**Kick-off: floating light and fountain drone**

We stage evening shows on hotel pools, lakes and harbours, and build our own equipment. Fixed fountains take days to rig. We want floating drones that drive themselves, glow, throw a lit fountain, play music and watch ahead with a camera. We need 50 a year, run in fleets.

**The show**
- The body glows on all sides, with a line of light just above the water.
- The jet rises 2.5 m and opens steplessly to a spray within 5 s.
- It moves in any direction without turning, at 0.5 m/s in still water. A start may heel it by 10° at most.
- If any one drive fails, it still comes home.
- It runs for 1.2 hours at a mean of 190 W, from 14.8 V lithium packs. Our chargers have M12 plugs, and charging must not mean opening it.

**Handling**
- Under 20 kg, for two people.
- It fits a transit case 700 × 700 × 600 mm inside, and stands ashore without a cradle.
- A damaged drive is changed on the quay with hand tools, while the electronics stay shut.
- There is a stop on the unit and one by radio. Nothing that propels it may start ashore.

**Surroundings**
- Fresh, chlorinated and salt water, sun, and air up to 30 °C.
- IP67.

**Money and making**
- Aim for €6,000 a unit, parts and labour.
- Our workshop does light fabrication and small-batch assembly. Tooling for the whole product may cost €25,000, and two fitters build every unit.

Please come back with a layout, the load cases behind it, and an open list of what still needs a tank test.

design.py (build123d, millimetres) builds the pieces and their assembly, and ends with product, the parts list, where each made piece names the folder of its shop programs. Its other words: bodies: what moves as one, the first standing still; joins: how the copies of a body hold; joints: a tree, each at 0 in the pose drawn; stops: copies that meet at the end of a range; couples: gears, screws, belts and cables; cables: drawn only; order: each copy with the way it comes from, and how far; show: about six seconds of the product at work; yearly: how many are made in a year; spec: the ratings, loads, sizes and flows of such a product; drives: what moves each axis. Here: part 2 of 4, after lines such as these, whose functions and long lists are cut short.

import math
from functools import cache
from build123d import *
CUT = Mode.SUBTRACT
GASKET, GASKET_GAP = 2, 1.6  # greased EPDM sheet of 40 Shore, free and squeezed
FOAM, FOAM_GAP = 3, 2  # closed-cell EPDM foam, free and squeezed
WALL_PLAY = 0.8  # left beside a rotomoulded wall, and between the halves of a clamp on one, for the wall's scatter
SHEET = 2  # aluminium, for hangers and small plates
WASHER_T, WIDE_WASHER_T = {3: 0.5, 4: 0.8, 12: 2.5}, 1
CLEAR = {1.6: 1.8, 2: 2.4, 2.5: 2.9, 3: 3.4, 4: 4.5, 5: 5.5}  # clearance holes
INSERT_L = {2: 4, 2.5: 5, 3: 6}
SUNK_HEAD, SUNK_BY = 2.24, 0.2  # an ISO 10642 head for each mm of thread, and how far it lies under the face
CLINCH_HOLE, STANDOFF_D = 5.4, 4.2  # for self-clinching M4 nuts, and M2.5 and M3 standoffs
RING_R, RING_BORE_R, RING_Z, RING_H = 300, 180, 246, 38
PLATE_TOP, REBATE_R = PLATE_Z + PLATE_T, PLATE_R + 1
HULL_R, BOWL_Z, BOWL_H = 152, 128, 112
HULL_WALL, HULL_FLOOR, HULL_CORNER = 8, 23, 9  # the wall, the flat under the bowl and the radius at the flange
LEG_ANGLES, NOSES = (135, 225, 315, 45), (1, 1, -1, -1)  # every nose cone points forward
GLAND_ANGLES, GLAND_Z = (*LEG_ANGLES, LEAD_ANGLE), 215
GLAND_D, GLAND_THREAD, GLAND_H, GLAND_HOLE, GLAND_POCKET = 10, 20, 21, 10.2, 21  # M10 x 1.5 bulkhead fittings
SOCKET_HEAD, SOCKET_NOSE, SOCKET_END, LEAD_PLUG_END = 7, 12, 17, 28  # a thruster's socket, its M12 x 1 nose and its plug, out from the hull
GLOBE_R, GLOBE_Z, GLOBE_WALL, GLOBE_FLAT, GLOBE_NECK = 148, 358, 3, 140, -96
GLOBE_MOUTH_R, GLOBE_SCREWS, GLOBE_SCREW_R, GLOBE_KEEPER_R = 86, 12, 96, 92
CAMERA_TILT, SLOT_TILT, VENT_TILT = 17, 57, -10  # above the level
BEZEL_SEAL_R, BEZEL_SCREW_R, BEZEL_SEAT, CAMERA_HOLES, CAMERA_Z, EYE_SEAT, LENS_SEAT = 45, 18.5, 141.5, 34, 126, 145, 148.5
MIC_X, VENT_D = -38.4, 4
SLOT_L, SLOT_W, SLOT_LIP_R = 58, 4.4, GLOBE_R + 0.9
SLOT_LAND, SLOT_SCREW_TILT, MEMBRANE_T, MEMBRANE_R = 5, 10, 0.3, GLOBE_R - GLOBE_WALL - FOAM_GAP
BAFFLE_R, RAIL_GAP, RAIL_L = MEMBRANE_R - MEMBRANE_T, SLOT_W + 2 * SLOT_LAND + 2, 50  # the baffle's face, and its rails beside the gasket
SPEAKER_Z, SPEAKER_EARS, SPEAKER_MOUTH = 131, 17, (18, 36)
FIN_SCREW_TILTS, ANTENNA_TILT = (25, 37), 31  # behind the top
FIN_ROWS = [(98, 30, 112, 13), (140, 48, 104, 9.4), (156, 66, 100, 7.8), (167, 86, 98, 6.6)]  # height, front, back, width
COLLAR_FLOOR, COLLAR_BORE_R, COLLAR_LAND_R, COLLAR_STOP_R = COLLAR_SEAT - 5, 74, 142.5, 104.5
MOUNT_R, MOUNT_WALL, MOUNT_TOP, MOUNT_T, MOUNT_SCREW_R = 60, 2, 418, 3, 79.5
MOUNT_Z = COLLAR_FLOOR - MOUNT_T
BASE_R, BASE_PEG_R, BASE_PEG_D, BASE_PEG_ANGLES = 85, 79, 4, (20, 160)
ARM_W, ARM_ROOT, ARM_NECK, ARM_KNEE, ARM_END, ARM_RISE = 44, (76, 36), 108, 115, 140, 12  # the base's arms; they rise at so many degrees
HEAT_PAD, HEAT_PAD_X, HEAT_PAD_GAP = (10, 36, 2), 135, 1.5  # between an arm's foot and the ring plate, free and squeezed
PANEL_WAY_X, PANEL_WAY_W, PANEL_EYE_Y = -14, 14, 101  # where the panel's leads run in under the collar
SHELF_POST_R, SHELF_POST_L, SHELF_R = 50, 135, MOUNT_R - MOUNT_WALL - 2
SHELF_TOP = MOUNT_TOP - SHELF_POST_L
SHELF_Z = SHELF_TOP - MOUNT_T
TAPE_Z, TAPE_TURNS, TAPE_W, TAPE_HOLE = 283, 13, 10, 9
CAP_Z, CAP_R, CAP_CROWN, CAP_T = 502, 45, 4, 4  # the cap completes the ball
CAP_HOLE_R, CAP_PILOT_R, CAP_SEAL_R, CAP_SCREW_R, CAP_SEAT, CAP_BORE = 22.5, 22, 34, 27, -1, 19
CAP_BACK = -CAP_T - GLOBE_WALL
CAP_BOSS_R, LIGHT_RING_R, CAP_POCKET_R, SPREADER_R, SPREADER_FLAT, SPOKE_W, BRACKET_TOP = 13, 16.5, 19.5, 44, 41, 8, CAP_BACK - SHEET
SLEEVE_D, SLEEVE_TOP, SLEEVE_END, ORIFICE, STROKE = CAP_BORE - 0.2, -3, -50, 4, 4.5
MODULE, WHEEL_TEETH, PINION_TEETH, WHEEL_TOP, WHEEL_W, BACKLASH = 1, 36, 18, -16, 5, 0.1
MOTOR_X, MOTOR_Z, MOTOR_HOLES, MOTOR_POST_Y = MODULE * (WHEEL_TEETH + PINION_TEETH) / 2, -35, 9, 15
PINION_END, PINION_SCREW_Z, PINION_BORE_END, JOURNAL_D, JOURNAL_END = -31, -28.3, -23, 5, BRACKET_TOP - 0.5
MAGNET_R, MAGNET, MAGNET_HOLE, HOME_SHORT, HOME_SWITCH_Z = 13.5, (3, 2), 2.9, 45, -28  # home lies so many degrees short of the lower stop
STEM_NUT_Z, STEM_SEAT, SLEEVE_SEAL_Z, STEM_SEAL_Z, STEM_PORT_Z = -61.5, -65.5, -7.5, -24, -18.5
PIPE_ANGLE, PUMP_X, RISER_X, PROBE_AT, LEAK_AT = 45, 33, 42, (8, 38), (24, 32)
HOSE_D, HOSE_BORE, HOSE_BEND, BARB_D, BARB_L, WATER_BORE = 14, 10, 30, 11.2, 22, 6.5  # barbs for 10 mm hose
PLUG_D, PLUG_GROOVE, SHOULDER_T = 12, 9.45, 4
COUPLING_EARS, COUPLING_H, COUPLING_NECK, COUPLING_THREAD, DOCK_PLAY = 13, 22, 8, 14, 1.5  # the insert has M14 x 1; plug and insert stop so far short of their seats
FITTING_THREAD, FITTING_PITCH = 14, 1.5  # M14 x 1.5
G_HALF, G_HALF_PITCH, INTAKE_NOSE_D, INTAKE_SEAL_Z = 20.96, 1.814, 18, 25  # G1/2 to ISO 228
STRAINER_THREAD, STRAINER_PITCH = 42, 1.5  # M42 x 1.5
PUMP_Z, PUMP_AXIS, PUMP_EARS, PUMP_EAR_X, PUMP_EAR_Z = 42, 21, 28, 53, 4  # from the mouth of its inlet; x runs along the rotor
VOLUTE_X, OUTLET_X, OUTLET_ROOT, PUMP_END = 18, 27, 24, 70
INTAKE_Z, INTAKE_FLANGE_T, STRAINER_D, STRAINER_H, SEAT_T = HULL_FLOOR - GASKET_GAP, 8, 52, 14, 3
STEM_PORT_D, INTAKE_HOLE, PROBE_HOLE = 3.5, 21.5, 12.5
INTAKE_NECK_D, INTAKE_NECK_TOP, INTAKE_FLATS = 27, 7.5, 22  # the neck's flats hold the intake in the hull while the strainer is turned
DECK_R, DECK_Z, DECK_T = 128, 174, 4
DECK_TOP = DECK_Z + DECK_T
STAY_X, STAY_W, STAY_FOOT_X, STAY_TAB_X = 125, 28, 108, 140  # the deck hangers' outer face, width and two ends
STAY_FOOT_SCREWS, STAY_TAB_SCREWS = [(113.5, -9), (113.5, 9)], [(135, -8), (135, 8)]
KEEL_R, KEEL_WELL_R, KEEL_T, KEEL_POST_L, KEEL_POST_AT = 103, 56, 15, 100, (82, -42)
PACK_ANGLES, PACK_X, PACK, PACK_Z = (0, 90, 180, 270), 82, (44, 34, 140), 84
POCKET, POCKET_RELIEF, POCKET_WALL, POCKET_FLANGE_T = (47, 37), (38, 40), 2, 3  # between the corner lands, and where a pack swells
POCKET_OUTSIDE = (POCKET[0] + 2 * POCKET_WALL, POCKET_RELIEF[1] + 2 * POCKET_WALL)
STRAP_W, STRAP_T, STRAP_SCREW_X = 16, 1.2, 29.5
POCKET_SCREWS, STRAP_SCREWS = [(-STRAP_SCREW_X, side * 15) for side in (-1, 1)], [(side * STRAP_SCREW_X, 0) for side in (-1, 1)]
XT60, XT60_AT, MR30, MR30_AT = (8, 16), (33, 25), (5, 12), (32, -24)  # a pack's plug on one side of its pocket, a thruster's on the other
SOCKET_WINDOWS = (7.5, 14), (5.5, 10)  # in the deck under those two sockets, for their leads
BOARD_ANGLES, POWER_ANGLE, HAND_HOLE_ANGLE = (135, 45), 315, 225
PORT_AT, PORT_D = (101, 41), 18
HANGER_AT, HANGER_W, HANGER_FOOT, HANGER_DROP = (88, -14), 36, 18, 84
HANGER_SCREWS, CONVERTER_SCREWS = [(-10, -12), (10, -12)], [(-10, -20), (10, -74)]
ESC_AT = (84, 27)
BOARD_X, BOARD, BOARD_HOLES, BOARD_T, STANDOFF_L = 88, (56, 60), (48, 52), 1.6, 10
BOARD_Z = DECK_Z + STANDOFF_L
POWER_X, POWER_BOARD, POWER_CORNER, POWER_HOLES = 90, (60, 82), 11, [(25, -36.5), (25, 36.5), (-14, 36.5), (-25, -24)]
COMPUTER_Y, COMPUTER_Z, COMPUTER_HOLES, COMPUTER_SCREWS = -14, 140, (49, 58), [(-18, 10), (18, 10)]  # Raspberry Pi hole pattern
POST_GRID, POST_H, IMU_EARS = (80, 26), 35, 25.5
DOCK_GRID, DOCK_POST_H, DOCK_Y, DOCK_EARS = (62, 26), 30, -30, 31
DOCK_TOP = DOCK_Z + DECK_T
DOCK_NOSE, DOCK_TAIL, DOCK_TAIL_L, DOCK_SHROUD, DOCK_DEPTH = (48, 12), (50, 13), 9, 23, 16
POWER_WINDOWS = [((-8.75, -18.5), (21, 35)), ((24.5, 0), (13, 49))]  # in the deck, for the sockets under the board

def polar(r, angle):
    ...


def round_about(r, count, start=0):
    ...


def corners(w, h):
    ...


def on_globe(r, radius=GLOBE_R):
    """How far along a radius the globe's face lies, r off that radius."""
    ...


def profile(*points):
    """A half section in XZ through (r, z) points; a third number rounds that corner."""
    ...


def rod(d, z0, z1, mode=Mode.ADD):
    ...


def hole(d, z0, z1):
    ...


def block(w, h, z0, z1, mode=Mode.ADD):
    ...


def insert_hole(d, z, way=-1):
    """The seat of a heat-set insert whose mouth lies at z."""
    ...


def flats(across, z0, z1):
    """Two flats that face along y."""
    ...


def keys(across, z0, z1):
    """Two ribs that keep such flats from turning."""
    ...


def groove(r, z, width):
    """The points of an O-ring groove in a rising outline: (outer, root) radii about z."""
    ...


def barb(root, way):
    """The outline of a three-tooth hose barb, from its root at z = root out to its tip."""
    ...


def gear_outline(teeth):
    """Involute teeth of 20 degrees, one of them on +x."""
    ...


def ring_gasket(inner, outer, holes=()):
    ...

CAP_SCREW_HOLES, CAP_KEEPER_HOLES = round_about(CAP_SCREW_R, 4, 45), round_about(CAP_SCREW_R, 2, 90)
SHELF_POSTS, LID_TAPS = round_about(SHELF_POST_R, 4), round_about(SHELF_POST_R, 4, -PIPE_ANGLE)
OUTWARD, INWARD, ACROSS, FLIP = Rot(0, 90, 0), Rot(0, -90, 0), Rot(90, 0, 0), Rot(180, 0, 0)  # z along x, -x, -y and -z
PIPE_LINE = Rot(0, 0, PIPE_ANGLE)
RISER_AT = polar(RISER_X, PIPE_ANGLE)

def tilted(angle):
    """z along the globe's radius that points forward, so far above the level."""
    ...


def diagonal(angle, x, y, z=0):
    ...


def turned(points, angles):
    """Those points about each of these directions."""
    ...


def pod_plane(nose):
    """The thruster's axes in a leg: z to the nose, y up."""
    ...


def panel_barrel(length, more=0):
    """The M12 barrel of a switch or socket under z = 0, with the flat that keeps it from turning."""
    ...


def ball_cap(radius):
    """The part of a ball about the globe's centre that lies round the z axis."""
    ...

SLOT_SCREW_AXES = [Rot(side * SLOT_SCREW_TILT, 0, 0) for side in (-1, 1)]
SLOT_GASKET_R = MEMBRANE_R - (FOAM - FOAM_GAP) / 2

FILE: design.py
def make_slot_gasket():
    """Closed-cell EPDM foam round the slot, inside the wall; x runs along the globe's radius."""
    with BuildPart() as part:
        for more, mode in ((2 * SLOT_LAND, Mode.ADD), (0, CUT)):
            for x in (SPEAKER_Z, GLOBE_R):
                with BuildSketch(Plane.YZ.offset(x)):
                    SlotOverall((SLOT_L + more) * x / on_globe((SLOT_L + more) / 2, SLOT_GASKET_R + FOAM / 2), SLOT_W + more)
            loft(mode=mode)
        rod(2 * (SLOT_GASKET_R + FOAM), -10, 10, Mode.INTERSECT)
        hole(2 * SLOT_GASKET_R, -10, 10)
    return part.part


def make_speaker_baffle():
    """Leads the speaker's sound to the slot. Its two rails land on the inside of the wall, so the gasket is squeezed by a third whatever the wall's thickness.

    The holes for the grille's screws are blind."""
    with BuildPart() as rails:
        block(2 * SPEAKER_EARS + 4, RAIL_L, SPEAKER_Z, GLOBE_R)
        block(RAIL_GAP, RAIL_L, SPEAKER_Z, GLOBE_R, CUT)
        add(ball_cap(MEMBRANE_R + FOAM_GAP), mode=Mode.INTERSECT)
    with BuildPart() as part:
        with BuildSketch(Plane.XY.offset(SPEAKER_Z)):
            RectangleRounded(2 * SPEAKER_EARS + 10, SLOT_L + 2 * SLOT_LAND + 1, 10)
        extrude(amount=GLOBE_R - SPEAKER_Z)
        add(ball_cap(BAFFLE_R), mode=Mode.INTERSECT)
        add(rails.part)
        for width, depth in ((SPEAKER_MOUTH[0], 6.5), (3, GLOBE_R - SPEAKER_Z)):
            with BuildSketch(Plane.XY.offset(SPEAKER_Z)):
                SlotOverall(SPEAKER_MOUTH[1], width, rotation=90)
            extrude(amount=depth, mode=CUT)
        with Locations(SLOT_SCREW_AXES):
            insert_hole(2, BAFFLE_R)
        with GridLocations(2 * SPEAKER_EARS, 0, 2, 1):
            hole(2.3, SPEAKER_Z, SPEAKER_Z + 8)
    return part.part


def make_fin():
    """The wireless antenna's cover."""
    with BuildPart() as part:
        for z, front, back, width in FIN_ROWS:
            with BuildSketch(Plane.XY.offset(z)):
                with Locations((0, (front + back) / 2)):
                    SlotOverall(back - front, width, rotation=90)
        loft()
        add(ball_cap(GLOBE_R), mode=CUT)
        with Locations([tilted(90 + a) for a in FIN_SCREW_TILTS]):
            hole(2.3, GLOBE_R - 1, GLOBE_R + 11.5)
        with Locations(tilted(90 + ANTENNA_TILT)):
            hole(3.6, GLOBE_R - 1, GLOBE_R + 28)
        with Locations([tilted(90 + a) for a in (*FIN_SCREW_TILTS, ANTENNA_TILT)]):
            hole(7.2, GLOBE_R - 1, GLOBE_R + 1.15)
    return part.part


TAPE_LEAD = diagonal(135, MOUNT_R, 0, TAPE_Z + TAPE_W) * INWARD  # it leaves the tape's first turn through a hole in the drum, between two posts
ARM_FOOT_Z = PLATE_TOP + HEAT_PAD_GAP
ARM_ANKLE = ARM_KNEE + (ARM_FOOT_Z - MOUNT_Z) / math.tan(math.radians(ARM_RISE))


def make_light_mount():
    """The drum for the globe's LED tape: an aluminium tube, which leads the tape's heat down to the base."""
    with BuildPart() as part:
        rod(2 * MOUNT_R, COLLAR_FLOOR, MOUNT_TOP)
        hole(2 * (MOUNT_R - MOUNT_WALL), COLLAR_FLOOR, MOUNT_TOP)
        with Locations(TAPE_LEAD):
            hole(TAPE_HOLE, -1, MOUNT_WALL + 2)
    return part.part


def base_outline(end):
    """The light mount's base from above, with its arms that long; x runs along the water line."""
    (root, spread), half = ARM_ROOT, ARM_W / 2
    with BuildSketch() as outline:
        Circle(BASE_R)
        with PolarLocations(0, 4):
            Polygon((0, -spread), (root, -spread), (ARM_NECK, -half), (end, -half), (end, half), (ARM_NECK, half), (root, spread), (0, spread), align=None)
        fillet([v for v in outline.vertices() if Vector(v.X, v.Y).length > end], 4)
        Circle(MOUNT_R - MOUNT_WALL, mode=CUT)
        with Locations(diagonal(-PIPE_ANGLE, PANEL_WAY_X, BASE_R - 10)):
            Rectangle(PANEL_WAY_W, 50, mode=CUT)  # the panel's leads lie in this gap, under the drum
        for places, d in ((round_about(MOUNT_SCREW_R, 4, -PIPE_ANGLE), CLEAR[3]), ([polar(BASE_PEG_R, a - PIPE_ANGLE) for a in BASE_PEG_ANGLES], BASE_PEG_D + 0.5),
                          (round_about(GLOBE_SCREW_R, 4), 11)):
            with Locations(places):
                Circle(d / 2, mode=CUT)
    return outline.sketch


def make_mount_base():
    """Carries the drum. Its four cranked arms press heat pads onto the ring plate, which lies in the water."""
    lift, inner, outer = MOUNT_T * math.tan(math.radians(ARM_RISE / 2)), MOUNT_T, 2 * MOUNT_T
    with BuildPart() as arm:
        extrude(profile((ARM_NECK, MOUNT_Z), (ARM_KNEE, MOUNT_Z, outer), (ARM_ANKLE, ARM_FOOT_Z, inner), (ARM_END, ARM_FOOT_Z), (ARM_END, ARM_FOOT_Z + MOUNT_T),
                        (ARM_ANKLE - lift, ARM_FOOT_Z + MOUNT_T, outer), (ARM_KNEE - lift, COLLAR_FLOOR, inner), (ARM_NECK, COLLAR_FLOOR)), ARM_W / 2, both=True)
        fillet(arm.edges().filter_by(Axis.Z).group_by(Axis.X)[-1], 4)
    with BuildPart() as part:
        extrude(Pos(0, 0, MOUNT_Z) * base_outline(ARM_END), MOUNT_T, dir=(0, 0, 1))
        block(2 * ARM_NECK, 2 * ARM_NECK, MOUNT_Z, COLLAR_FLOOR, Mode.INTERSECT)
        with PolarLocations(0, 4):
            add(arm.part)
    return part.part


def make_mount_lid():
    """Its window passes over the hose and the leads. The shelf's posts are screwed into it."""
    with BuildPart() as part:
        with BuildSketch():
            Circle(COLLAR_BORE_R - 3)
            RectangleRounded(2 * SHELF_R, 42, 15, mode=CUT)
            with Locations(LID_TAPS):
                Circle(2, mode=CUT)
        extrude(amount=MOUNT_T)
    return part.part


DOCK_TAPS = [(side * DOCK_EARS, DOCK_Y) for side in (-1, 1)]


def dock_window():
    with Locations((0, DOCK_Y)):
        RectangleRounded(DOCK_TAIL[0] + 0.6, DOCK_TAIL[1] + 0.6, 1.5, mode=CUT)


def make_shelf():
    """The globe's half of the dock, and a drip shield over the boards. It lies so far up the drum that the globe can stand on its base."""
    with BuildPart() as part:
        with BuildSketch():
            Circle(SHELF_R)
            dock_window()
            with Locations((PANEL_WAY_X, SHELF_R)):
                RectangleRounded(PANEL_WAY_W + 2, 38, 4, mode=CUT)
            for places, d in (([RISER_AT], COUPLING_THREAD + 0.4), (SHELF_POSTS, CLEAR[4]), (DOCK_TAPS, 3)):
                with Locations(places):
                    Circle(d / 2, mode=CUT)
        extrude(amount=MOUNT_T)
    return part.part


# ---------------------------------------------------------------- fountain and water line


def make_fountain_cap():
    """A disc with the nozzle's cup in its middle and a pocket for the ring of lights round it. Its pilot passes between the spreader's spokes into the bracket."""
    bore, pilot, back = CAP_BORE / 2, CAP_PILOT_R - 0.2, BRACKET_TOP - 2
    groove_in, groove_out = CAP_SEAL_R - 1.35, CAP_SEAL_R + 1.35
    roof, notch = WALL_PLAY - 3.5, CAP_BACK + 0.5 + WALL_PLAY  # lights and spokes stand higher under a thin globe wall
    with BuildPart() as part:
        revolve(profile((14, CAP_CROWN), (bore, -3.5), (bore, WHEEL_TOP + 0.8), (bore + 0.5, WHEEL_TOP), (CAP_BOSS_R, WHEEL_TOP), (CAP_BOSS_R, roof),
                        (CAP_POCKET_R, roof), (CAP_POCKET_R, back), (pilot - 0.6, back), (pilot, back + 0.6), (pilot, -CAP_T), (groove_in, -CAP_T), (groove_in, 1.55 - CAP_T), (groove_out, 1.55 - CAP_T),
                        (groove_out, -CAP_T), (CAP_R, -CAP_T), (CAP_R, CAP_CROWN)), Axis.Z)
        with Locations((0, 0, GLOBE_Z - CAP_Z)):
            Sphere(GLOBE_R, mode=Mode.INTERSECT)
        with PolarLocations(CAP_POCKET_R, 4, 45):
            block(8, SPOKE_W + 1, back, notch, CUT)
        with Locations(CAP_SCREW_HOLES):
            hole(CLEAR[3], -CAP_T, CAP_SEAT)
            hole(8, CAP_SEAT, CAP_CROWN)
    return part.part


def make_heat_spreader():
    """The nozzle's lights are stuck on it. Four spokes lead their heat out to a disc that is clamped under the globe's top.

    Its 3 W warm the disc to about 55 degrees C on a dry globe; the lights do not touch the cap."""
    with BuildPart() as part:
        with BuildSketch() as gaps:
            Circle(CAP_PILOT_R + 0.2)
            Circle(CAP_POCKET_R - 0.3, mode=CUT)
            with PolarLocations(CAP_POCKET_R, 4, 45):
                Rectangle(8, SPOKE_W, mode=CUT)
        with BuildSketch():
            Circle(SPREADER_R)
            Circle(CAP_BOSS_R + 0.3, mode=CUT)
            add(gaps.sketch, mode=CUT)
            with Locations((0, -SPREADER_FLAT - 5)):
                Rectangle(2 * SPREADER_R, 10, mode=CUT)  # it passes the speaker's baffle on its way in
            with Locations((-LIGHT_RING_R, 0)):
                Rectangle(8, 4, mode=CUT)  # for the lights' lead
            with Locations(CAP_SCREW_HOLES + CAP_KEEPER_HOLES):
                Circle(CLEAR[3] / 2, mode=CUT)
        extrude(part.pending_faces[-1], SHEET)
    return part.part


def make_nozzle_bracket():
    """Screwed under the globe's top before the cap goes on: a ring with the pinion's outer bearing, a stirrup for the stem and two posts for the motor."""
    under = BRACKET_TOP - INSERT_L[3]
    with BuildPart() as part:
        rod(78, under, BRACKET_TOP)
        with Locations((0, -24), (0, 24)):
            block(22, 4, STEM_SEAT, under)
        block(22, 52, STEM_SEAT, STEM_NUT_Z)
        rod(28, STEM_SEAT, STEM_NUT_Z)
        keys(STEM_FLATS, STEM_SEAT - SHOULDER_T, STEM_SEAT)
        with Locations((0, MAGNET_R + 3.5)):
            block(8, 11, HOME_SWITCH_Z - 3, HOME_SWITCH_Z)
        with Locations((MOTOR_X, -MOTOR_POST_Y), (MOTOR_X, MOTOR_POST_Y)):
            block(10, 8, MOTOR_Z + SHEET, under)
            hole(2.3, MOTOR_Z + SHEET, MOTOR_Z + SHEET + 9)
        with Locations((MOTOR_X, 0)):
            hole(JOURNAL_D, under, BRACKET_TOP)
        hole(2 * CAP_PILOT_R, under, BRACKET_TOP)
        hole(FITTING_THREAD + 0.4, STEM_SEAT, STEM_NUT_Z)
        with Locations((-CAP_SCREW_R, 0)):
            block(30, 5, under, BRACKET_TOP - 2.5, CUT)  # for the lights' lead
        with Locations(CAP_SCREW_HOLES + CAP_KEEPER_HOLES):
            hole(4, under, BRACKET_TOP)
    return part.part


def make_motor_plate():
    """It goes up into the bracket with motor and pinion on it."""
    with BuildPart() as part:
        with BuildSketch():
            RectangleRounded(14, 2 * MOTOR_POST_Y + 10, 3)
            Circle(2.2, mode=CUT)
            for pitch, d in ((MOTOR_HOLES, CLEAR[1.6]), (2 * MOTOR_POST_Y, CLEAR[3])):
                with GridLocations(0, pitch, 1, 2):
                    Circle(d / 2, mode=CUT)
        extrude(amount=SHEET)
    return part.part


WHEEL_R, PINION_R = MODULE * (WHEEL_TEETH / 2 + 1), MODULE * (PINION_TEETH / 2 + 1)
SLEEVE_THREAD_END, THREAD_CORE = -30.5, FITTING_THREAD - FITTING_PITCH
SLEEVE_INSIDE = [(ORIFICE / 2, SLEEVE_TOP), (ORIFICE / 2, -4.5), (PLUG_D / 2, -6.9), (PLUG_D / 2, SLEEVE_THREAD_END + 2.65), (THREAD_CORE / 2, SLEEVE_THREAD_END + 2.5),
                 (THREAD_CORE / 2, SLEEVE_THREAD_END), (FITTING_THREAD / 2, SLEEVE_THREAD_END), (FITTING_THREAD / 2, SLEEVE_END)]
SLEEVE_OUTSIDE = [(SLEEVE_D / 2 - 0.5, SLEEVE_END), (SLEEVE_D / 2, SLEEVE_END + 0.5), (SLEEVE_D / 2, WHEEL_TOP - WHEEL_W), (WHEEL_R, WHEEL_TOP - WHEEL_W),
                  (WHEEL_R, WHEEL_TOP), (SLEEVE_D / 2, WHEEL_TOP), (SLEEVE_D / 2, SLEEVE_TOP - 1), (SLEEVE_D / 2 - 0.5, SLEEVE_TOP)]
SLEEVE_GROOVE, STROKE_TURN = 16.45, 360 * STROKE / FITTING_PITCH
HOME_TURN = STROKE_TURN - HOME_SHORT
MAGNET_AT = polar(MAGNET_R, 90 + HOME_TURN)  # at home it stands over the switch; its seat is marked with the sleeve on its own stem


def make_nozzle_sleeve():
    """Screws down the stem like a hose nozzle: up, the orifice is clear of the pintle and throws a jet; down, the pintle spreads it into a cone."""
    with BuildPart() as part:
        rod(SLEEVE_D, SLEEVE_END, SLEEVE_TOP)
        extrude(Pos(0, 0, WHEEL_TOP - WHEEL_W) * gear_outline(WHEEL_TEETH), WHEEL_W, dir=(0, 0, 1))
        revolve(profile(*SLEEVE_OUTSIDE[:3], (WHEEL_R + 1, WHEEL_TOP - WHEEL_W), (WHEEL_R + 1, WHEEL_TOP), *SLEEVE_OUTSIDE[5:], *SLEEVE_INSIDE), Axis.Z, mode=Mode.INTERSECT)
        revolve(profile(*groove((SLEEVE_D / 2, SLEEVE_GROOVE / 2), SLEEVE_SEAL_Z, 2)), Axis.Z, mode=CUT)
        with Locations(MAGNET_AT):
            hole(MAGNET_HOLE, WHEEL_TOP - WHEEL_W, WHEEL_TOP - WHEEL_W + MAGNET[1])
    return part.part


PINION_OUTSIDE = [(4.7, PINION_END), (5, PINION_END + 0.3), (5, WHEEL_TOP - WHEEL_W - STROKE), (PINION_R, WHEEL_TOP - WHEEL_W - STROKE), (PINION_R, WHEEL_TOP),
                  (JOURNAL_D / 2 - 0.04, WHEEL_TOP), (JOURNAL_D / 2 - 0.04, JOURNAL_END - 0.6), (JOURNAL_D / 2 - 0.6, JOURNAL_END)]


def make_nozzle_pinion():
    """Wide enough for the wheel's whole stroke; its set screw bears on the motor shaft's flat, and its journal takes the teeth's load off the motor's bush."""
    with BuildPart() as part:
        extrude(Pos(0, 0, WHEEL_TOP) * gear_outline(PINION_TEETH), WHEEL_W + STROKE, dir=(0, 0, -1))
        revolve(profile((0, PINION_END), *PINION_OUTSIDE[:3], (0, PINION_OUTSIDE[2][1])), Axis.Z)
        revolve(profile((0, WHEEL_TOP), *PINION_OUTSIDE[5:], (0, JOURNAL_END)), Axis.Z)
        hole(3, PINION_END, PINION_BORE_END)
        with Locations(Pos(0, 0, PINION_SCREW_Z) * OUTWARD):
            hole(3, -6, 6)
    return part.part


PLUG_R, THREAD_R = PLUG_D / 2 - 0.05, FITTING_THREAD / 2
STEM_THREAD_TOP, STEM_BORE_TOP, STEM_FLANGE_R, STEM_FLATS = SLEEVE_THREAD_END - STROKE - 4, -16.5, 12.5, 21  # at full stroke 4 of the sleeve's thread are left for the tap's lead
THREAD_RUN_OUT = 1.6 * FITTING_PITCH
STEM_OUTSIDE = [*barb(STEM_SEAT - SHOULDER_T, -1)[::-1], (STEM_FLANGE_R, STEM_SEAT - SHOULDER_T), (STEM_FLANGE_R, STEM_SEAT), (THREAD_R, STEM_SEAT),
                (THREAD_R, STEM_THREAD_TOP - 0.8), (THREAD_R - 0.8, STEM_THREAD_TOP), (PLUG_R, STEM_THREAD_TOP), (PLUG_R, -21.6), (PLUG_R - 0.4, -21), (4.5, -21),
                (4.5, -14.5), (1, -11.5), (1, -7.9), (1.6, -6.7), (1.6, -6.3)]


def make_nozzle_stem():
    """Barb, thread, seal land, four ports and the pintle."""
    with BuildPart() as part:
        revolve(profile(*STEM_OUTSIDE, (0, STEM_OUTSIDE[-1][1]), (0, STEM_BORE_TOP + 1.2), (WATER_BORE / 2, STEM_BORE_TOP), (WATER_BORE / 2, STEM_OUTSIDE[0][1])), Axis.Z)
        revolve(profile(*groove((PLUG_R, PLUG_GROOVE / 2), STEM_SEAL_Z, 2)), Axis.Z, mode=CUT)
        with PolarLocations(0, 2, 0, 180):
            with Locations(Pos(0, 0, STEM_PORT_Z) * OUTWARD):
                hole(STEM_PORT_D, -6, 6)
        flats(STEM_FLATS, STEM_SEAT - SHOULDER_T, STEM_SEAT)
    return part.part


COUPLING_FLOOR, INSERT_THREAD, INSERT_SEAT = 5, COUPLING_H + DOCK_PLAY, SHELF_TOP - DOCK_TOP


def make_coupling_body():
    """The hull's half of the blind-mate coupling. Its mouth lies 20 over the waterline, and its valve shuts as the insert leaves; the valve is left out."""
    tail, seat = barb(-COUPLING_NECK, -1), PLUG_D / 2
    with BuildPart() as part:
        revolve(profile(*tail[::-1], (7, -COUPLING_NECK), (7, 0), (9.5, 0), (9.5, COUPLING_H), (seat + 2.5, COUPLING_H), (seat, COUPLING_H - 3), (seat, COUPLING_FLOOR),
                        (WATER_BORE / 2, COUPLING_FLOOR), (WATER_BORE / 2, tail[-1][1])), Axis.Z)
        with BuildSketch():
            SlotCenterToCenter(2 * COUPLING_EARS, 8)
            Circle(8, mode=CUT)
            with GridLocations(2 * COUPLING_EARS, 0, 2, 1):
                Circle(CLEAR[3] / 2, mode=CUT)
        extrude(amount=3)
    return part.part


def make_coupling_insert():
    """A nut holds it in the shelf, so the lid's bolts keep the coupling shut. Its O-ring is left out."""
    nose, tip, neck, tail = PLUG_D / 2 + 0.02, COUPLING_FLOOR + DOCK_PLAY, COUPLING_THREAD / 2, barb(INSERT_SEAT + SHOULDER_T, 1)
    with BuildPart() as part:
        revolve(profile((nose - 1.5, tip), (nose, tip + 2), (nose, INSERT_THREAD), (neck, INSERT_THREAD), (neck, INSERT_SEAT + SHOULDER_T), *tail, (0, tail[-1][1]), (0, tip)), Axis.Z)
        hexagon(17, INSERT_SEAT, INSERT_SEAT + SHOULDER_T)
        hole(WATER_BORE, tip, tail[-1][1])
    return part.part


INTAKE_THREAD_END, INTAKE_GROOVE, INTAKE_BORE = PUMP_Z - 1 - INTAKE_Z, 15.6, 12
SPANNER_HOLES, SPANNER_D, SPANNER_DEPTH = round_about(14, 2), 3, 3
INTAKE_TOP, INTAKE_THREAD_ROOT = INTAKE_THREAD_END + 9.5, INTAKE_NECK_TOP + 3
INTAKE_OUTSIDE = [(STRAINER_THREAD / 2 - 1, -INTAKE_FLANGE_T), (STRAINER_THREAD / 2, 1 - INTAKE_FLANGE_T), (STRAINER_THREAD / 2, 0),
                  (INTAKE_NECK_D / 2, 0), (INTAKE_NECK_D / 2, INTAKE_NECK_TOP - 0.5), (INTAKE_NECK_D / 2 - 0.5, INTAKE_NECK_TOP), (G_HALF / 2, INTAKE_NECK_TOP),
                  (G_HALF / 2, INTAKE_THREAD_END - 1.3), (G_HALF / 2 - 1.3, INTAKE_THREAD_END),
                  (INTAKE_NOSE_D / 2 - 0.05, INTAKE_THREAD_END), (INTAKE_NOSE_D / 2 - 0.05, INTAKE_TOP - 1), (INTAKE_NOSE_D / 2 - 0.55, INTAKE_TOP)]

INTAKE_INSIDE = [(INTAKE_BORE / 2, INTAKE_TOP), (INTAKE_BORE / 2, 2 - INTAKE_FLANGE_T), (INTAKE_BORE / 2 + 2, -INTAKE_FLANGE_T)]


def make_intake():
    """The strainer screws onto the rim of its flange. The neck is keyed in the hull; its round foot centres the gasket, and lands on the hull when that is squeezed."""
    with BuildPart() as part:
        revolve(profile(*INTAKE_OUTSIDE, *INTAKE_INSIDE), Axis.Z)
        flats(INTAKE_FLATS, GASKET_GAP, INTAKE_NECK_TOP)
        revolve(profile(*groove((INTAKE_NOSE_D / 2, INTAKE_GROOVE / 2), INTAKE_SEAL_Z, 2)), Axis.Z, mode=CUT)
        with Locations(SPANNER_HOLES):
            hole(SPANNER_D, -INTAKE_FLANGE_T, SPANNER_DEPTH - INTAKE_FLANGE_T)
    return part.part


def make_intake_gasket():
    return ring_gasket(INTAKE_NECK_D / 2 + 0.1, 19.5)


PUMP_SCREWS, VOLUTE = [(PUMP_EAR_X, side * PUMP_EARS) for side in (-1, 1)], Pos(VOLUTE_X, 0, PUMP_AXIS) * OUTWARD


def make_pump_seat():
    """Clamped to the hull's floor by the intake's nut. Its arm carries the leak sensor."""
    top = PUMP_Z + PUMP_EAR_Z - HULL_FLOOR - HULL_WALL
    with BuildPart() as part:
        with BuildSketch():
            Circle(18)
            with Locations((PUMP_EAR_X / 2, 0)):
                Rectangle(PUMP_EAR_X, 32)
            with Locations((PUMP_EAR_X, 0)):
                SlotCenterToCenter(2 * PUMP_EARS, 14, rotation=90)
            with Locations((LEAK_AT[0], LEAK_AT[1] / 2)):
                RectangleRounded(18, LEAK_AT[1] + 14, 3)
            Circle(INTAKE_HOLE / 2, mode=CUT)
        extrude(amount=SEAT_T)
        with Locations(PUMP_SCREWS):
            rod(11, SEAT_T, top)
            insert_hole(3, top)
    return part.part


def make_pump():
    """It lies level with its outlet up, so that the air leaves the rotor's can as it fills. Inlet elbow, volute with its barb, potted stator and the rotor's ceramic pin."""
    length, nose = PUMP_END - VOLUTE_X, INTAKE_NOSE_D / 2
    with BuildPart() as barrel:
        revolve(profile((0, -VOLUTE_X), (9, -VOLUTE_X), (9, 0), (25, 0, 1), (25, 18, 2), (21, 18), (21, length, 3), (0, length)), Axis.Z)
    with BuildPart() as room:
        revolve(profile((0, -VOLUTE_X), (5.5, -VOLUTE_X), (5.5, 2), (19, 2), (19, 16), (8.5, 16), (8.5, 42), (1.5, 42), (1.5, 11.8), (2.5, 11.8), (2.5, 10), (0, 10)), Axis.Z)
    with BuildPart() as part:
        revolve(profile((0, 0), (12, 0), (12, PUMP_AXIS + 11, 2), (0, PUMP_AXIS + 11)), Axis.Z)
        add(VOLUTE * barrel.part)
        with BuildSketch(Plane.XY.offset(PUMP_EAR_Z)):
            with Locations((PUMP_EAR_X, 0)):
                SlotCenterToCenter(2 * PUMP_EARS, 11, rotation=90)
        extrude(amount=4)
        with Locations((OUTLET_X, 0, PUMP_AXIS)):
            add(pump_barb())
            hole(7.5, 0, OUTLET_ROOT + BARB_L)
        add(VOLUTE * room.part, mode=CUT)
        revolve(profile((0, 0), (nose + 0.5, 0), (nose, 1), (nose, 10), (INTAKE_BORE / 2, 10), (INTAKE_BORE / 2, PUMP_AXIS + 6), (0, PUMP_AXIS + 6)), Axis.Z, mode=CUT)
        with Locations(PUMP_SCREWS):
            hole(CLEAR[3], PUMP_EAR_Z, PUMP_EAR_Z + 4)
    return part.part


def pump_barb():
    with BuildPart() as part:
        revolve(profile((0, OUTLET_ROOT - 4), (HOSE_BORE / 2, OUTLET_ROOT - 4), *barb(OUTLET_ROOT, 1)[1:], (0, OUTLET_ROOT + BARB_L)), Axis.Z)
    return part.part


def make_pump_rotor():
    with BuildPart() as part:
        rod(35, 12, 14)
        rod(16, 14, 41.8)
        with PolarLocations(11.5, 6):
            block(11.5, 1.5, 3, 12)
        hole(3.06, 12, 42)
    return part.part


def hose_along(path):
    with BuildPart() as part:
        with BuildSketch(Plane(path @ 0, z_dir=path % 0)):
            Circle(HOSE_D / 2)
            Circle(HOSE_BORE / 2, mode=CUT)
        sweep(path=path)
    return part.part


LOWER_HOSE_X, LOWER_HOSE_Z, LOWER_HOSE_TOP = PUMP_X - OUTLET_X, PUMP_Z + PUMP_AXIS + OUTLET_ROOT + 3, DOCK_TOP - COUPLING_NECK - 1
UPPER_HOSE_Z, UPPER_HOSE_TOP = SHELF_TOP + SHOULDER_T + 1, CAP_Z + STEM_SEAT - SHOULDER_T - 1


def cranked_hose(start, end, low, high):
    """Upright at both (x, z) ends, and slanted between two heights."""
    with BuildLine(Plane.XZ) as path:
        FilletPolyline(start, (start[0], low), (end[0], high), end, radius=HOSE_BEND)
    return hose_along(path.wire())


def make_lower_hose():
    return cranked_hose((LOWER_HOSE_X, LOWER_HOSE_Z), (RISER_X, LOWER_HOSE_TOP), LOWER_HOSE_Z + 33, DECK_Z - 14)


def make_upper_hose():
    return cranked_hose((RISER_X, UPPER_HOSE_Z), (0, UPPER_HOSE_TOP), UPPER_HOSE_Z + 40, UPPER_HOSE_TOP - 40)


# ---------------------------------------------------------------- equipment deck


DECK_TAPS = (turned([(PACK_X + x, y) for x, y in POCKET_SCREWS + STRAP_SCREWS] + STAY_FOOT_SCREWS, PACK_ANGLES) + corners(*POST_GRID)
             + turned([(HANGER_AT[0] + x, HANGER_AT[1] + y) for x, y in HANGER_SCREWS], BOARD_ANGLES) + [(x, COMPUTER_Y + y) for x, y in COMPUTER_SCREWS])
BOARD_POSTS = turned([(BOARD_X + x, y) for x, y in corners(*BOARD_HOLES)], BOARD_ANGLES) + turned([(POWER_X + x, y) for x, y in POWER_HOLES], [POWER_ANGLE])
KEEL_POSTS = turned([KEEL_POST_AT], LEG_ANGLES)


def make_deck():
    with BuildPart() as part:
        with BuildSketch():
            Circle(DECK_R)
            with PolarLocations(PACK_X, 4):
                RectangleRounded(POCKET_OUTSIDE[0] + 0.6, POCKET_OUTSIDE[1] + 0.6, 2, mode=CUT)
                for size, at in zip(SOCKET_WINDOWS, (XT60_AT, MR30_AT)):
                    with Locations(at):
                        RectangleRounded(*size, 2, mode=CUT)
            with PolarLocations(STAY_X + 5, 4):
                RectangleRounded(11 + 4 * SHEET, STAY_W + 2, 2, mode=CUT)
            with Locations(turned([PORT_AT, (PORT_AT[0], -PORT_AT[1])], BOARD_ANGLES)):
                Circle(PORT_D / 2, mode=CUT)
            for (x, y), size in POWER_WINDOWS:
                with Locations(diagonal(POWER_ANGLE, POWER_X + x, y)):
                    RectangleRounded(*size, 2, mode=CUT)
            with Locations(diagonal(HAND_HOLE_ANGLE, 90, -8)):
                RectangleRounded(56, 48, 10, mode=CUT)  # the leads from the hull's floor are drawn up through here
            with Locations((0, COMPUTER_Y - 13.5)):
                RectangleRounded(64, 33, 2, mode=CUT)
            with Locations(RISER_AT):
                SlotOverall(2 * COUPLING_EARS + 12, 25, mode=CUT)
            for places, d in ((DECK_TAPS, 3), (BOARD_POSTS, STANDOFF_D), (KEEL_POSTS, CLEAR[5])):
                with Locations(places):
                    Circle(d / 2, mode=CUT)
        extrude(amount=DECK_T)
    return part.part


def make_deck_hanger():
    """A Z that hangs the deck from the ring plate, so that no size of the deck depends on the moulded wall."""
    web, under, top = STAY_X - SHEET, DECK_Z - SHEET, PLATE_TOP + SHEET
    with BuildPart() as part:
        extrude(profile((STAY_FOOT_X, under), (STAY_X, under, 2 * SHEET), (STAY_X, PLATE_TOP, SHEET), (STAY_TAB_X, PLATE_TOP), (STAY_TAB_X, top), (web, top, 2 * SHEET),
                        (web, DECK_Z, SHEET), (STAY_FOOT_X, DECK_Z)), STAY_W / 2, both=True)
        ends = part.edges().filter_by(Axis.Z).group_by(Axis.X)
        fillet(ends[0] + ends[-1], 2)
        with Locations(STAY_FOOT_SCREWS + STAY_TAB_SCREWS):
            hole(CLEAR[3], under, top)
        with Locations((PACK_X + STRAP_SCREW_X, 0)):
            hole(CLEAR[3], under, DECK_Z)  # clears the tip of the strap's screw
    return part.part


def make_keel():
    """A steel ring round the pump, low in the bowl, which rights the drone against its own thrust. It hangs from the deck."""
    with BuildPart() as part:
        rod(2 * KEEL_R, 0, KEEL_T)
        hole(2 * KEEL_WELL_R, 0, KEEL_T)
        with Locations(KEEL_POSTS):
            hole(5, 0, KEEL_T)
    return part.part


BRIDGE_TAPS = round_about(IMU_EARS, 2) + corners(*DOCK_GRID)
COUPLING_TAPS = [(RISER_AT[0] + x, RISER_AT[1]) for x in (-COUPLING_EARS, COUPLING_EARS)]


def make_bridge():
    """Carries the motion sensor clear of the harness under the deck, and the dock on four more posts."""
    with BuildPart() as part:
        with BuildSketch():
            RectangleRounded(POST_GRID[0] + 14, POST_GRID[1] + 13, 3)
            with GridLocations(*POST_GRID, 2, 2):
                Circle(CLEAR[3] / 2, mode=CUT)
            with Locations(BRIDGE_TAPS):
                Circle(1.5, mode=CUT)
        extrude(amount=DECK_T)
    return part.part


def make_dock():
    """The hull's half: it carries the socket for all of the globe's leads, and its fork slides under the coupling's flange."""
    front, back = DOCK_Y - 12, DOCK_GRID[1] / 2 + 7
    with BuildPart() as part:
        with BuildSketch():
            with Locations((0, (front + back) / 2)):
                RectangleRounded(DOCK_GRID[0] + 14, back - front, 5)
            with Locations((RISER_AT[0], RISER_AT[1] - 7)):
                RectangleRounded(2 * COUPLING_EARS + 10, 26, 3)
            with Locations((RISER_AT[0], RISER_AT[1] + 10)):
                SlotCenterToCenter(20, 15, rotation=90, mode=CUT)
            dock_window()
            with GridLocations(*DOCK_GRID, 2, 2):
                Circle(CLEAR[3] / 2, mode=CUT)
            with Locations(DOCK_TAPS + COUPLING_TAPS):
                Circle(1.5, mode=CUT)
        extrude(amount=DECK_T)
    return part.part


def angle_sheet(width, foot, drop):
    """A bent angle with its outer corner on the origin: the foot lies along -y under z = 0, the web hangs down."""
    with BuildPart() as part:
        with BuildSketch(Plane.YZ) as section:
            Polygon((0, 0), (-foot, 0), (-foot, -SHEET), (-SHEET, -SHEET), (-SHEET, -drop), (0, -drop), align=None)
            fillet(section.vertices().sort_by_distance((0, 0, 0))[0], 2 * SHEET)
            fillet(section.vertices().sort_by_distance((-SHEET, -SHEET, 0))[0], SHEET)
        extrude(amount=width / 2, both=True)
        fillet(part.edges().filter_by(Axis.Z).group_by(Axis.Y)[0] + part.edges().filter_by(Axis.Y).group_by(Axis.Z)[0], 2)
    return part.part


def make_converter_hanger():
    with BuildPart() as part:
        add(angle_sheet(HANGER_W, HANGER_FOOT, HANGER_DROP))
        with Locations(HANGER_SCREWS):
            hole(CLEAR[3], -SHEET, 0)
        with Locations([Pos(x, 0, z) * ACROSS for x, z in CONVERTER_SCREWS]):
            hole(CLEAR[3], 0, SHEET)
    return part.part


COMPUTER_HANGER_W, COMPUTER_DROP = 60, 74
COMPUTER_POSTS = [(x, COMPUTER_Z + z - DECK_TOP - SHEET) for x, z in corners(*COMPUTER_HOLES)]


def make_computer_hanger():
    with BuildPart() as part:
        add(angle_sheet(COMPUTER_HANGER_W, HANGER_FOOT, COMPUTER_DROP))
        with Locations([(x, -y - SHEET) for x, y in COMPUTER_SCREWS]):
            hole(CLEAR[3], -SHEET, 0)
        with Locations([Pos(x, 0, z) * ACROSS for x, z in COMPUTER_POSTS]):
            hole(STANDOFF_D, 0, SHEET)
    return part.part


def make_battery_pocket():
    """Hangs through the deck by its flange, which holds the sockets of a pack and of a thruster; z = 0 is the deck's top.

    Lands guide the pack at its corners, with 3 of play. Between them it has 6: 2 for its size, and a tenth of its thickness to swell."""
    floor, top = PACK_Z - DECK_TOP, POCKET_FLANGE_T
    with BuildPart() as part:
        with BuildSketch():
            RectangleRounded(2 * STRAP_SCREW_X + 10, POCKET_OUTSIDE[1] + 2, 6)
        extrude(amount=top)
        with BuildSketch():
            RectangleRounded(*POCKET_OUTSIDE, 2.5)
        extrude(amount=floor - POCKET_WALL)
        for size in (POCKET, POCKET_RELIEF):
            block(*size, floor, top, CUT)
        chamfer(part.faces().sort_by(Axis.Z)[-1].inner_wires()[0].edges(), 0.6)
        for size, at in ((XT60, XT60_AT), (MR30, MR30_AT)):
            with Locations(at):
                add(case(size[0] + 4, size[1] + 4, 10))
                block(size[0] + 0.3, size[1] + 0.3, 0, 10, CUT)
        with Locations(POCKET_SCREWS + STRAP_SCREWS + [(x - PACK_X, y) for x, y in STAY_FOOT_SCREWS]):
            hole(CLEAR[3], 0, top)
    return part.part


def make_board():
    """Both controller boards have this outline."""
    with BuildPart() as part:
        with BuildSketch():
            RectangleRounded(*BOARD, 3)
            with GridLocations(*BOARD_HOLES, 2, 2):
                Circle(1.6, mode=CUT)
        extrude(amount=BOARD_T)
    return part.part


def make_navigation_board():
    return make_board()


def make_show_board():
    return make_board()


POWER_OUTLINE = [(POWER_BOARD[0] / 2, -POWER_BOARD[1] / 2), (POWER_BOARD[0] / 2, POWER_BOARD[1] / 2), (POWER_CORNER - POWER_BOARD[0] / 2, POWER_BOARD[1] / 2),
                 (-POWER_BOARD[0] / 2, POWER_BOARD[1] / 2 - POWER_CORNER), (-POWER_BOARD[0] / 2, POWER_CORNER - POWER_BOARD[1] / 2),
                 (POWER_CORNER - POWER_BOARD[0] / 2, -POWER_BOARD[1] / 2)]


def make_power_board():
    """Its inner corners are cut, to fit between two packs."""
    with BuildPart() as part:
        with BuildSketch():
            Polygon(*POWER_OUTLINE, align=None)
            with Locations(POWER_HOLES):
                Circle(1.6, mode=CUT)
        extrude(amount=BOARD_T)
    return part.part


# ---------------------------------------------------------------- bought units


def case(w, h, height, r=2, ears=0, ear_w=10):
    """A rounded box on z = 0; with ears, on a 3 mm base whose two screw holes lie that far out along x."""
    with BuildPart() as part:
        with BuildSketch():
            RectangleRounded(w, h, r)
        extrude(amount=height)
        if ears:
            with BuildSketch():
                RectangleRounded(2 * ears + 8, ear_w, 3)
                with Locations((-ears, 0), (ears, 0)):
                    Circle(CLEAR[3] / 2, mode=CUT)
            extrude(amount=3)
    return part.part


def tube(d, bore, length):
    with BuildPart() as part:
        rod(d, 0, length)
        hole(bore, 0, length)
    return part.part


def stepped(*steps):
    """Round steps (d, z0, z1) on one axis."""
    with BuildPart() as part:
        for step in steps:
            rod(*step)
    return part.part


def make_battery_strap():
    """Its eyelets are screwed to the deck from above, on the pocket's flange (z = 0); its halves part over the pack, and are drawn as one."""
    side, top, end = PACK[0] / 2, PACK_Z + PACK[2] - DECK_TOP - POCKET_FLANGE_T, STRAP_SCREW_X + 5
    under, over = [(end, 0), (side, 0), (side, top)], [(side + STRAP_T, top + STRAP_T), (side + STRAP_T, STRAP_T), (end, STRAP_T)]
    with BuildPart() as part:
        extrude(profile(*under, *[(-x, z) for x, z in under[::-1] + over[::-1]], *over), STRAP_W / 2, both=True)
        with Locations(STRAP_SCREWS):
            hole(CLEAR[3], 0, STRAP_T)
    return part.part


def make_converter():
    """Potted, with cooling fins; its back lies on y = 0 and its top under z = 0."""
    with BuildPart() as part:
        with Locations((2, 14)):
            block(56, 28, -92, -4)
        with Locations((2, 27)):
            with GridLocations(7, 0, 7, 1):
                block(3.5, 2, -92, -4, CUT)
        with Locations([Pos(x, 0, z) * ACROSS for x, z in CONVERTER_SCREWS]):
            hole(3, -7, 0)
    return part.part


def make_computer():
    """85 x 56 board about its hole pattern, with heat sink, and with USB and antenna sockets toward +y."""
    with BuildPart() as part:
        with BuildSketch():
            with Locations((0, 10)):
                RectangleRounded(56, 85, 3)
            with GridLocations(*COMPUTER_HOLES, 2, 2):
                Circle(1.35, mode=CUT)
        extrude(amount=BOARD_T)
        with Locations((-18, 44), (0, 44)):
            block(15, 19, BOARD_T, 16)
        with Locations((18, 47)):
            block(9, 9, BOARD_T, 13)
            with Locations(Pos(0, 0, 8) * Rot(-90, 0, 0)):
                rod(6.35, 4, 12)
        block(32, 40, BOARD_T, 4)
        with GridLocations(5, 0, 7, 1):
            block(2, 40, 4, 11)
        with Locations((-24.5, 0)):
            block(5, 50, BOARD_T, 10)
    return part.part


def make_camera():
    """38 mm board with an M12 lens."""
    with BuildPart() as part:
        block(38, 38, CAMERA_Z - BOARD_T, CAMERA_Z)
        block(16, 16, CAMERA_Z, CAMERA_Z + 8)
        rod(14, CAMERA_Z + 8, LENS_SEAT - 1)
        block(20, 20, CAMERA_Z - 6, CAMERA_Z - BOARD_T)
        with GridLocations(CAMERA_HOLES, CAMERA_HOLES, 2, 2):
            hole(2.4, CAMERA_Z - BOARD_T, CAMERA_Z)
    return part.part


def make_speaker():
    with BuildPart() as part:
        add(case(26, 44, 16, 8, SPEAKER_EARS))
        with BuildSketch():
            SlotOverall(*SPEAKER_MOUTH[::-1], rotation=90)
        extrude(amount=3, taper=55, mode=CUT)
    return part.part


def make_globe_light():
    """5 m of LED tape wound on the drum, drawn as one sleeve with a ridge for each turn of LEDs."""
    top = TAPE_TURNS * TAPE_W
    ridges = [p for k in range(TAPE_TURNS) for p in groove((MOUNT_R + 0.4, MOUNT_R + 2), TAPE_W * (k + 0.5), 5)]
    with BuildPart() as part:
        revolve(profile((MOUNT_R, top), (MOUNT_R, 0), (MOUNT_R + 0.4, 0), *ridges, (MOUNT_R + 0.4, top)), Axis.Z)
    return part.part


def make_nozzle_light():
    with BuildPart() as part:
        add(tube(38.6, 27.4, 2))
        with PolarLocations(LIGHT_RING_R, 20):
            block(3.5, 3.5, 2, 3)
    return part.part


def make_gearmotor():
    """N20 size, with an encoder on its back."""
    with BuildPart() as part:
        block(10, 12, -9, 0)
        with BuildSketch(Plane.XY.offset(-9)):
            Circle(6)
            Rectangle(10, 12, mode=Mode.INTERSECT)
        extrude(amount=-15)
        block(10, 12, -30, -24)
        rod(4, 0, 0.7)
        hole(3, -6, 0.7)
        with Locations((0, -MOTOR_HOLES / 2), (0, MOTOR_HOLES / 2)):
            hole(1.6, -3.5, 0)
    return part.part


def make_gearmotor_shaft():
    with BuildPart() as part:
        rod(2.96, -5.9, 10)
        with Locations((1.5, 0)):
            block(1, 3, 2, 10, CUT)
    return part.part


def power_plug(size, pins, d):
    """The keyed XT60 and MR30 plugs, and below their sockets; the keys are left out."""
    with BuildPart() as part:
        block(*size, 0, 10)
        with GridLocations(0, size[1] / (pins + 0.25), 1, pins):
            rod(d + 0.04, -6, 0)
    return part.part


def power_socket(size, pins, d):
    with BuildPart() as part:
        block(*size, 0, 16)
        with GridLocations(0, size[1] / (pins + 0.25), 1, pins):
            hole(d, 9, 16)
    return part.part


def dock_half(size, length):
    """Flange, wire side and body of one half of the drawer connector; its contacts are left out."""
    with BuildPart() as part:
        add(case(*size, length, 3, DOCK_EARS, 16))
        add(Pos(0, 0, -DOCK_TAIL_L) * case(*DOCK_TAIL, DOCK_TAIL_L))
    return part.part


def make_dock_socket():
    with BuildPart() as part:
        add(dock_half(DOCK_NOSE, SHELF_Z - DOCK_TOP - DOCK_SHROUD + DOCK_DEPTH - DOCK_PLAY))
        chamfer(part.edges().group_by(Axis.Z)[-1], 2)
    return part.part


def make_dock_plug():
    """Its flared shroud and the socket's pointed nose gather 4 of offset."""
    w, h = DOCK_NOSE
    with BuildPart() as part:
        add(dock_half((w + 6, h + 6), DOCK_SHROUD))
        add(Pos(0, 0, DOCK_SHROUD - DOCK_DEPTH) * case(w - 0.04, h - 0.04, DOCK_DEPTH, 3), mode=CUT)
        chamfer(part.faces().sort_by(Axis.Z)[-1].inner_wires()[0].edges(), 2)
    return part.part


def make_lead_plug():
    """Moulded onto a thruster's three cores; its fluted sleeve is screwed onto the socket by hand."""
    start = SOCKET_HEAD + 1
    with BuildPart() as part:
        add(stepped((16, start, SOCKET_END + 3), (12, SOCKET_END + 3, LEAD_PLUG_END)))
        with PolarLocations(8.4, 10):
            hole(2, start, SOCKET_END + 3)
        hole(SOCKET_NOSE, start, SOCKET_END)
    return part.part


def make_antenna_plug():
    with BuildPart() as part:
        hexagon(8, 0, 7)
        rod(3.5, 7, 14)
        hole(6.35, 0, 5)
    return part.part


def panel_part(*head):
    """A switch or socket for the panel, with these round steps above it."""
    with BuildPart() as part:
        add(panel_barrel(19))
        add(stepped(*head))
    return part.part


def make_vent():
    """A rubber plug whose bead springs out behind the wall; its bore and membrane are left out."""
    r, wall = VENT_D / 2, -GLOBE_WALL - 0.1
    with BuildPart() as part:
        revolve(profile((0, 0.8), (2.7, 0.8), (2.7, 0), (r + 0.22, 0), (r + 0.22, wall), (r + 0.45, wall), (r - 0.2, -6), (0, -6)), Axis.Z)
    return part.part


def make_hose_clamp():
    with BuildPart() as part:
        add(tube(HOSE_D + 1, HOSE_D - 0.2, 6))
        with Locations((HOSE_D / 2 + 1.6, 0)):
            block(3, 5, 0, 6)
    return part.part


def make_water_probe():
    with BuildPart() as part:
        add(stepped((21, -4, 0), (12, 0, 24)))
        revolve(profile((6.8, 0), (6.8, -1.15), (8.8, -1.15), (8.8, 0)), Axis.Z, mode=CUT)
    return part.part


def make_strainer():
    """A basket that is unscrewed by hand for cleaning. It draws all round and from below, through 0.3 mm mesh, which stops what the pintle's gap of 0.4 would not pass.

    The mesh is drawn as slots of the same open area, 1,050 mm2, through which 6 l/min pass at 0.1 m/s."""
    r, wall, seat = STRAINER_D / 2, 0.7, -INTAKE_FLANGE_T
    with BuildPart() as part:
        revolve(profile((0, -STRAINER_H), (r, -STRAINER_H), (r, -0.5), (STRAINER_THREAD / 2, -0.5), (STRAINER_THREAD / 2, seat), (18, seat), (18, seat - 1), (r - wall, seat - 1),
                        (r - wall, wall - STRAINER_H), (0, wall - STRAINER_H)), Axis.Z)
        with PolarLocations(r + 1, 12):
            hole(5, seat, 0)
        with PolarLocations(r, 36):
            block(3, 2, wall + 0.3 - STRAINER_H, seat - 1.5, CUT)
        for x in (3 * k for k in range(-7, 8)):
            with Locations((x, 0)):
                block(1.4, 2 * round(math.sqrt((r - 2) ** 2 - x**2)), -STRAINER_H, wall - STRAINER_H, CUT)
    return part.part


# ---------------------------------------------------------------- standard parts


def hexagon(across, z0, z1, mode=Mode.ADD):
    with BuildSketch(Plane.XY.offset(z0)) as outline:
        RegularPolygon(across / 2, 6, major_radius=False)
    extrude(outline.sketch, z1 - z0, mode=mode)


def cap_screw(d, length):
    """ISO 4762."""
    head, key = {2.5: (4.5, 2), 3: (5.5, 2.5), 4: (7, 3)}[d]
    with BuildPart() as part:
        rod(d, -length, 0)
        rod(head, 0, d)
        hexagon(key, 0.45 * d, d, CUT)
    return part.part


def button_screw(d, length):
    """ISO 7380."""
    head, high, key = {2.5: (4.7, 1.4, 1.5), 3: (5.7, 1.65, 2), 4: (7.6, 2.2, 2.5), 5: (9.5, 2.75, 3)}[d]
    with BuildPart() as part:
        revolve(profile((0, -length), (d / 2, -length), (d / 2, 0), (head / 2, 0), (head / 2, 0.15 * high), (0.45 * head, 0.45 * high), (0.23 * head, high), (0, high)), Axis.Z)
        hexagon(key, 0.35 * high, high, CUT)
    return part.part


def sunk_screw(d, length):
    """ISO 10642."""
    head = SUNK_HEAD * d / 2
    with BuildPart() as part:
        revolve(profile((0, -length), (d / 2, -length), (d / 2, d / 2 - head), (head, 0), (0, 0)), Axis.Z)
        hexagon({2: 1.3, 3: 2}[d], -0.37 * d, 0, CUT)
    return part.part


def pan_screw(d, length, pointed=True):
    """Tapping screws, and ISO 7045 with a plain end."""
    head, high = {1.6: (3.2, 1.3), 2.2: (4.2, 1.83), 2.9: (5.5, 2.4)}[d]
    tip = [(0.1 * d, -length), (d / 2, 0.8 * d - length)] if pointed else [(d / 2, -length)]
    with BuildPart() as part:
        revolve(profile((0, -length), *tip, (d / 2, 0), (head / 2, 0), (head / 2, 0.5 * high), (0.32 * head, high), (0, high)), Axis.Z)
        with PolarLocations(0, 2, 0, 180):
            block(0.5 * head, 0.12 * head, 0.5 * high, high, CUT)
    return part.part


def set_screw(d, length):
    with BuildPart() as part:
        rod(d, -length, 0)
        hexagon(d / 2, -0.4 * length, 0, CUT)
    return part.part


def insert(d):
    with BuildPart() as part:
        rod(d + 1, -INSERT_L[d], 0)
        hole(d, -INSERT_L[d], 0)
    return part.part


def nut(d, across, high):
    with BuildPart() as part:
        hexagon(across, 0, high)
        hole(d, 0, high)
    return part.part


def o_ring(bore, cord):
    with BuildPart() as part:
        Torus((bore + cord) / 2, cord / 2)
    return part.part


def make_clinch_nut():
    with BuildPart() as part:
        add(stepped((5.4, -0.9, 0), (7.9, 0, 2)))
        hole(4, -0.9, 2)
    return part.part


GLAND_GROOVE = [(5.3, 0), (5.3, 1.35), (7.6, 1.35), (7.6, 0)]


def make_penetrator():
    """A bulkhead bolt with an O-ring under its head, and a plug that squeezes a seal onto the cable."""
    with BuildPart() as part:
        add(stepped((GLAND_D, -GLAND_THREAD, 0), (16, 0, 14)))
        hexagon(16, 3, 11)
        hexagon(14, 14, GLAND_H)
        revolve(profile(*GLAND_GROOVE), Axis.Z, mode=CUT)
        hole(4, -GLAND_THREAD, GLAND_H)
    return part.part


def make_hull_socket():
    """A potted bulkhead socket with an O-ring under its head. It is tight with or without its plug; its contacts are left out."""
    with BuildPart() as part:
        add(stepped((GLAND_D, -GLAND_THREAD, 0), (16, 0, 2), (SOCKET_NOSE, 2, SOCKET_END)))
        hexagon(16, 2, SOCKET_HEAD)
        revolve(profile(*GLAND_GROOVE), Axis.Z, mode=CUT)
    return part.part


def washer(d):
    """ISO 7089."""
    return tube(*{3: (7, 3.2), 4: (9, 4.3), 12: (24, 13)}[d], WASHER_T[d])


def hex_post(d, across, length):
    """A hexagon spacer, male below and female above."""
    with BuildPart() as part:
        hexagon(across, 0, length)
        rod(d, -d - 2, 0)
        hole(d, length - d - 5, length)
    return part.part


# ---------------------------------------------------------------- places

LEG_AT = [Rot(0, 0, a) for a in LEG_ANGLES]
POD_AT = [leg * pod_plane(nose).location for leg, nose in zip(LEG_AT, NOSES)]
GLAND_AT = [Rot(0, 0, a) * Pos(HULL_R, 0, GLAND_Z) * INWARD for a in GLAND_ANGLES]
GLAND_NUT_SEAT = HULL_R - on_globe(8, HULL_R - HULL_WALL)
STATOR_AT = [pod * Rot(0, 0, 0 if nose > 0 else 120) for pod, nose in zip(POD_AT, NOSES)]
RING_AT, GLOBE_AT, CAP_AT = Pos(0, 0, RING_Z), Pos(0, 0, GLOBE_Z), Pos(0, 0, CAP_Z)
CAMERA_AT, SLOT_AT, ANTENNA_AT = GLOBE_AT * tilted(CAMERA_TILT), GLOBE_AT * tilted(SLOT_TILT), GLOBE_AT * tilted(90 + ANTENNA_TILT)
SPEAKER_AT = SLOT_AT * Pos(0, 0, SPEAKER_Z) * FLIP
SLOT_SCREW_AT = [SLOT_AT * axis for axis in SLOT_SCREW_AXES]
FIN_SCREW_AT, FIN_SEAT = [GLOBE_AT * tilted(90 + a) for a in FIN_SCREW_TILTS], on_globe(3.5, GLOBE_R - GLOBE_WALL)
MOTOR_AT = CAP_AT * Pos(MOTOR_X, 0, MOTOR_Z)
PINION_AT = CAP_AT * Pos(MOTOR_X, 0) * Rot(0, 0, 180 / PINION_TEETH)
INTAKE_AT, PUMP_AT, SEAT_AT = (PIPE_LINE * Pos(PUMP_X, 0, z) * Rot(0, 0, 180) for z in (INTAKE_Z, PUMP_Z, HULL_FLOOR + HULL_WALL))
PROBE_PLACE = PIPE_LINE * Pos(*PROBE_AT, HULL_FLOOR)
COUPLING_AT, DOCK_SOCKET_AT, DOCK_PLUG_AT = Pos(*RISER_AT, DOCK_TOP), Pos(0, DOCK_Y, DOCK_TOP), Pos(0, DOCK_Y, SHELF_Z) * FLIP
LEAK_PLACE = SEAT_AT * Pos(*LEAK_AT, SEAT_T)
POCKET_AT = [diagonal(a, PACK_X, 0, DECK_TOP) for a in PACK_ANGLES]
PACK_AT = [diagonal(a, PACK_X, 0, PACK_Z) for a in PACK_ANGLES]
STAY_AT = [Rot(0, 0, a) for a in PACK_ANGLES]
MOTOR_SOCKET_AT = [diagonal(a + 45, PACK_X, 0, DECK_TOP) * Pos(*MR30_AT) for a in LEG_ANGLES]
POWER_AT = diagonal(POWER_ANGLE, POWER_X, 0, BOARD_Z)
CONVERTER_AT = [diagonal(a, *HANGER_AT, DECK_Z) for a in BOARD_ANGLES]
ESC_PLACE = [diagonal(a, *ESC_AT, DECK_Z) * FLIP for a in LEG_ANGLES]
NAV_AT, SHOW_AT = [diagonal(a, BOARD_X, 0, BOARD_Z) for a in BOARD_ANGLES]
COMPUTER_BACK = Pos(0, COMPUTER_Y, COMPUTER_Z) * ACROSS
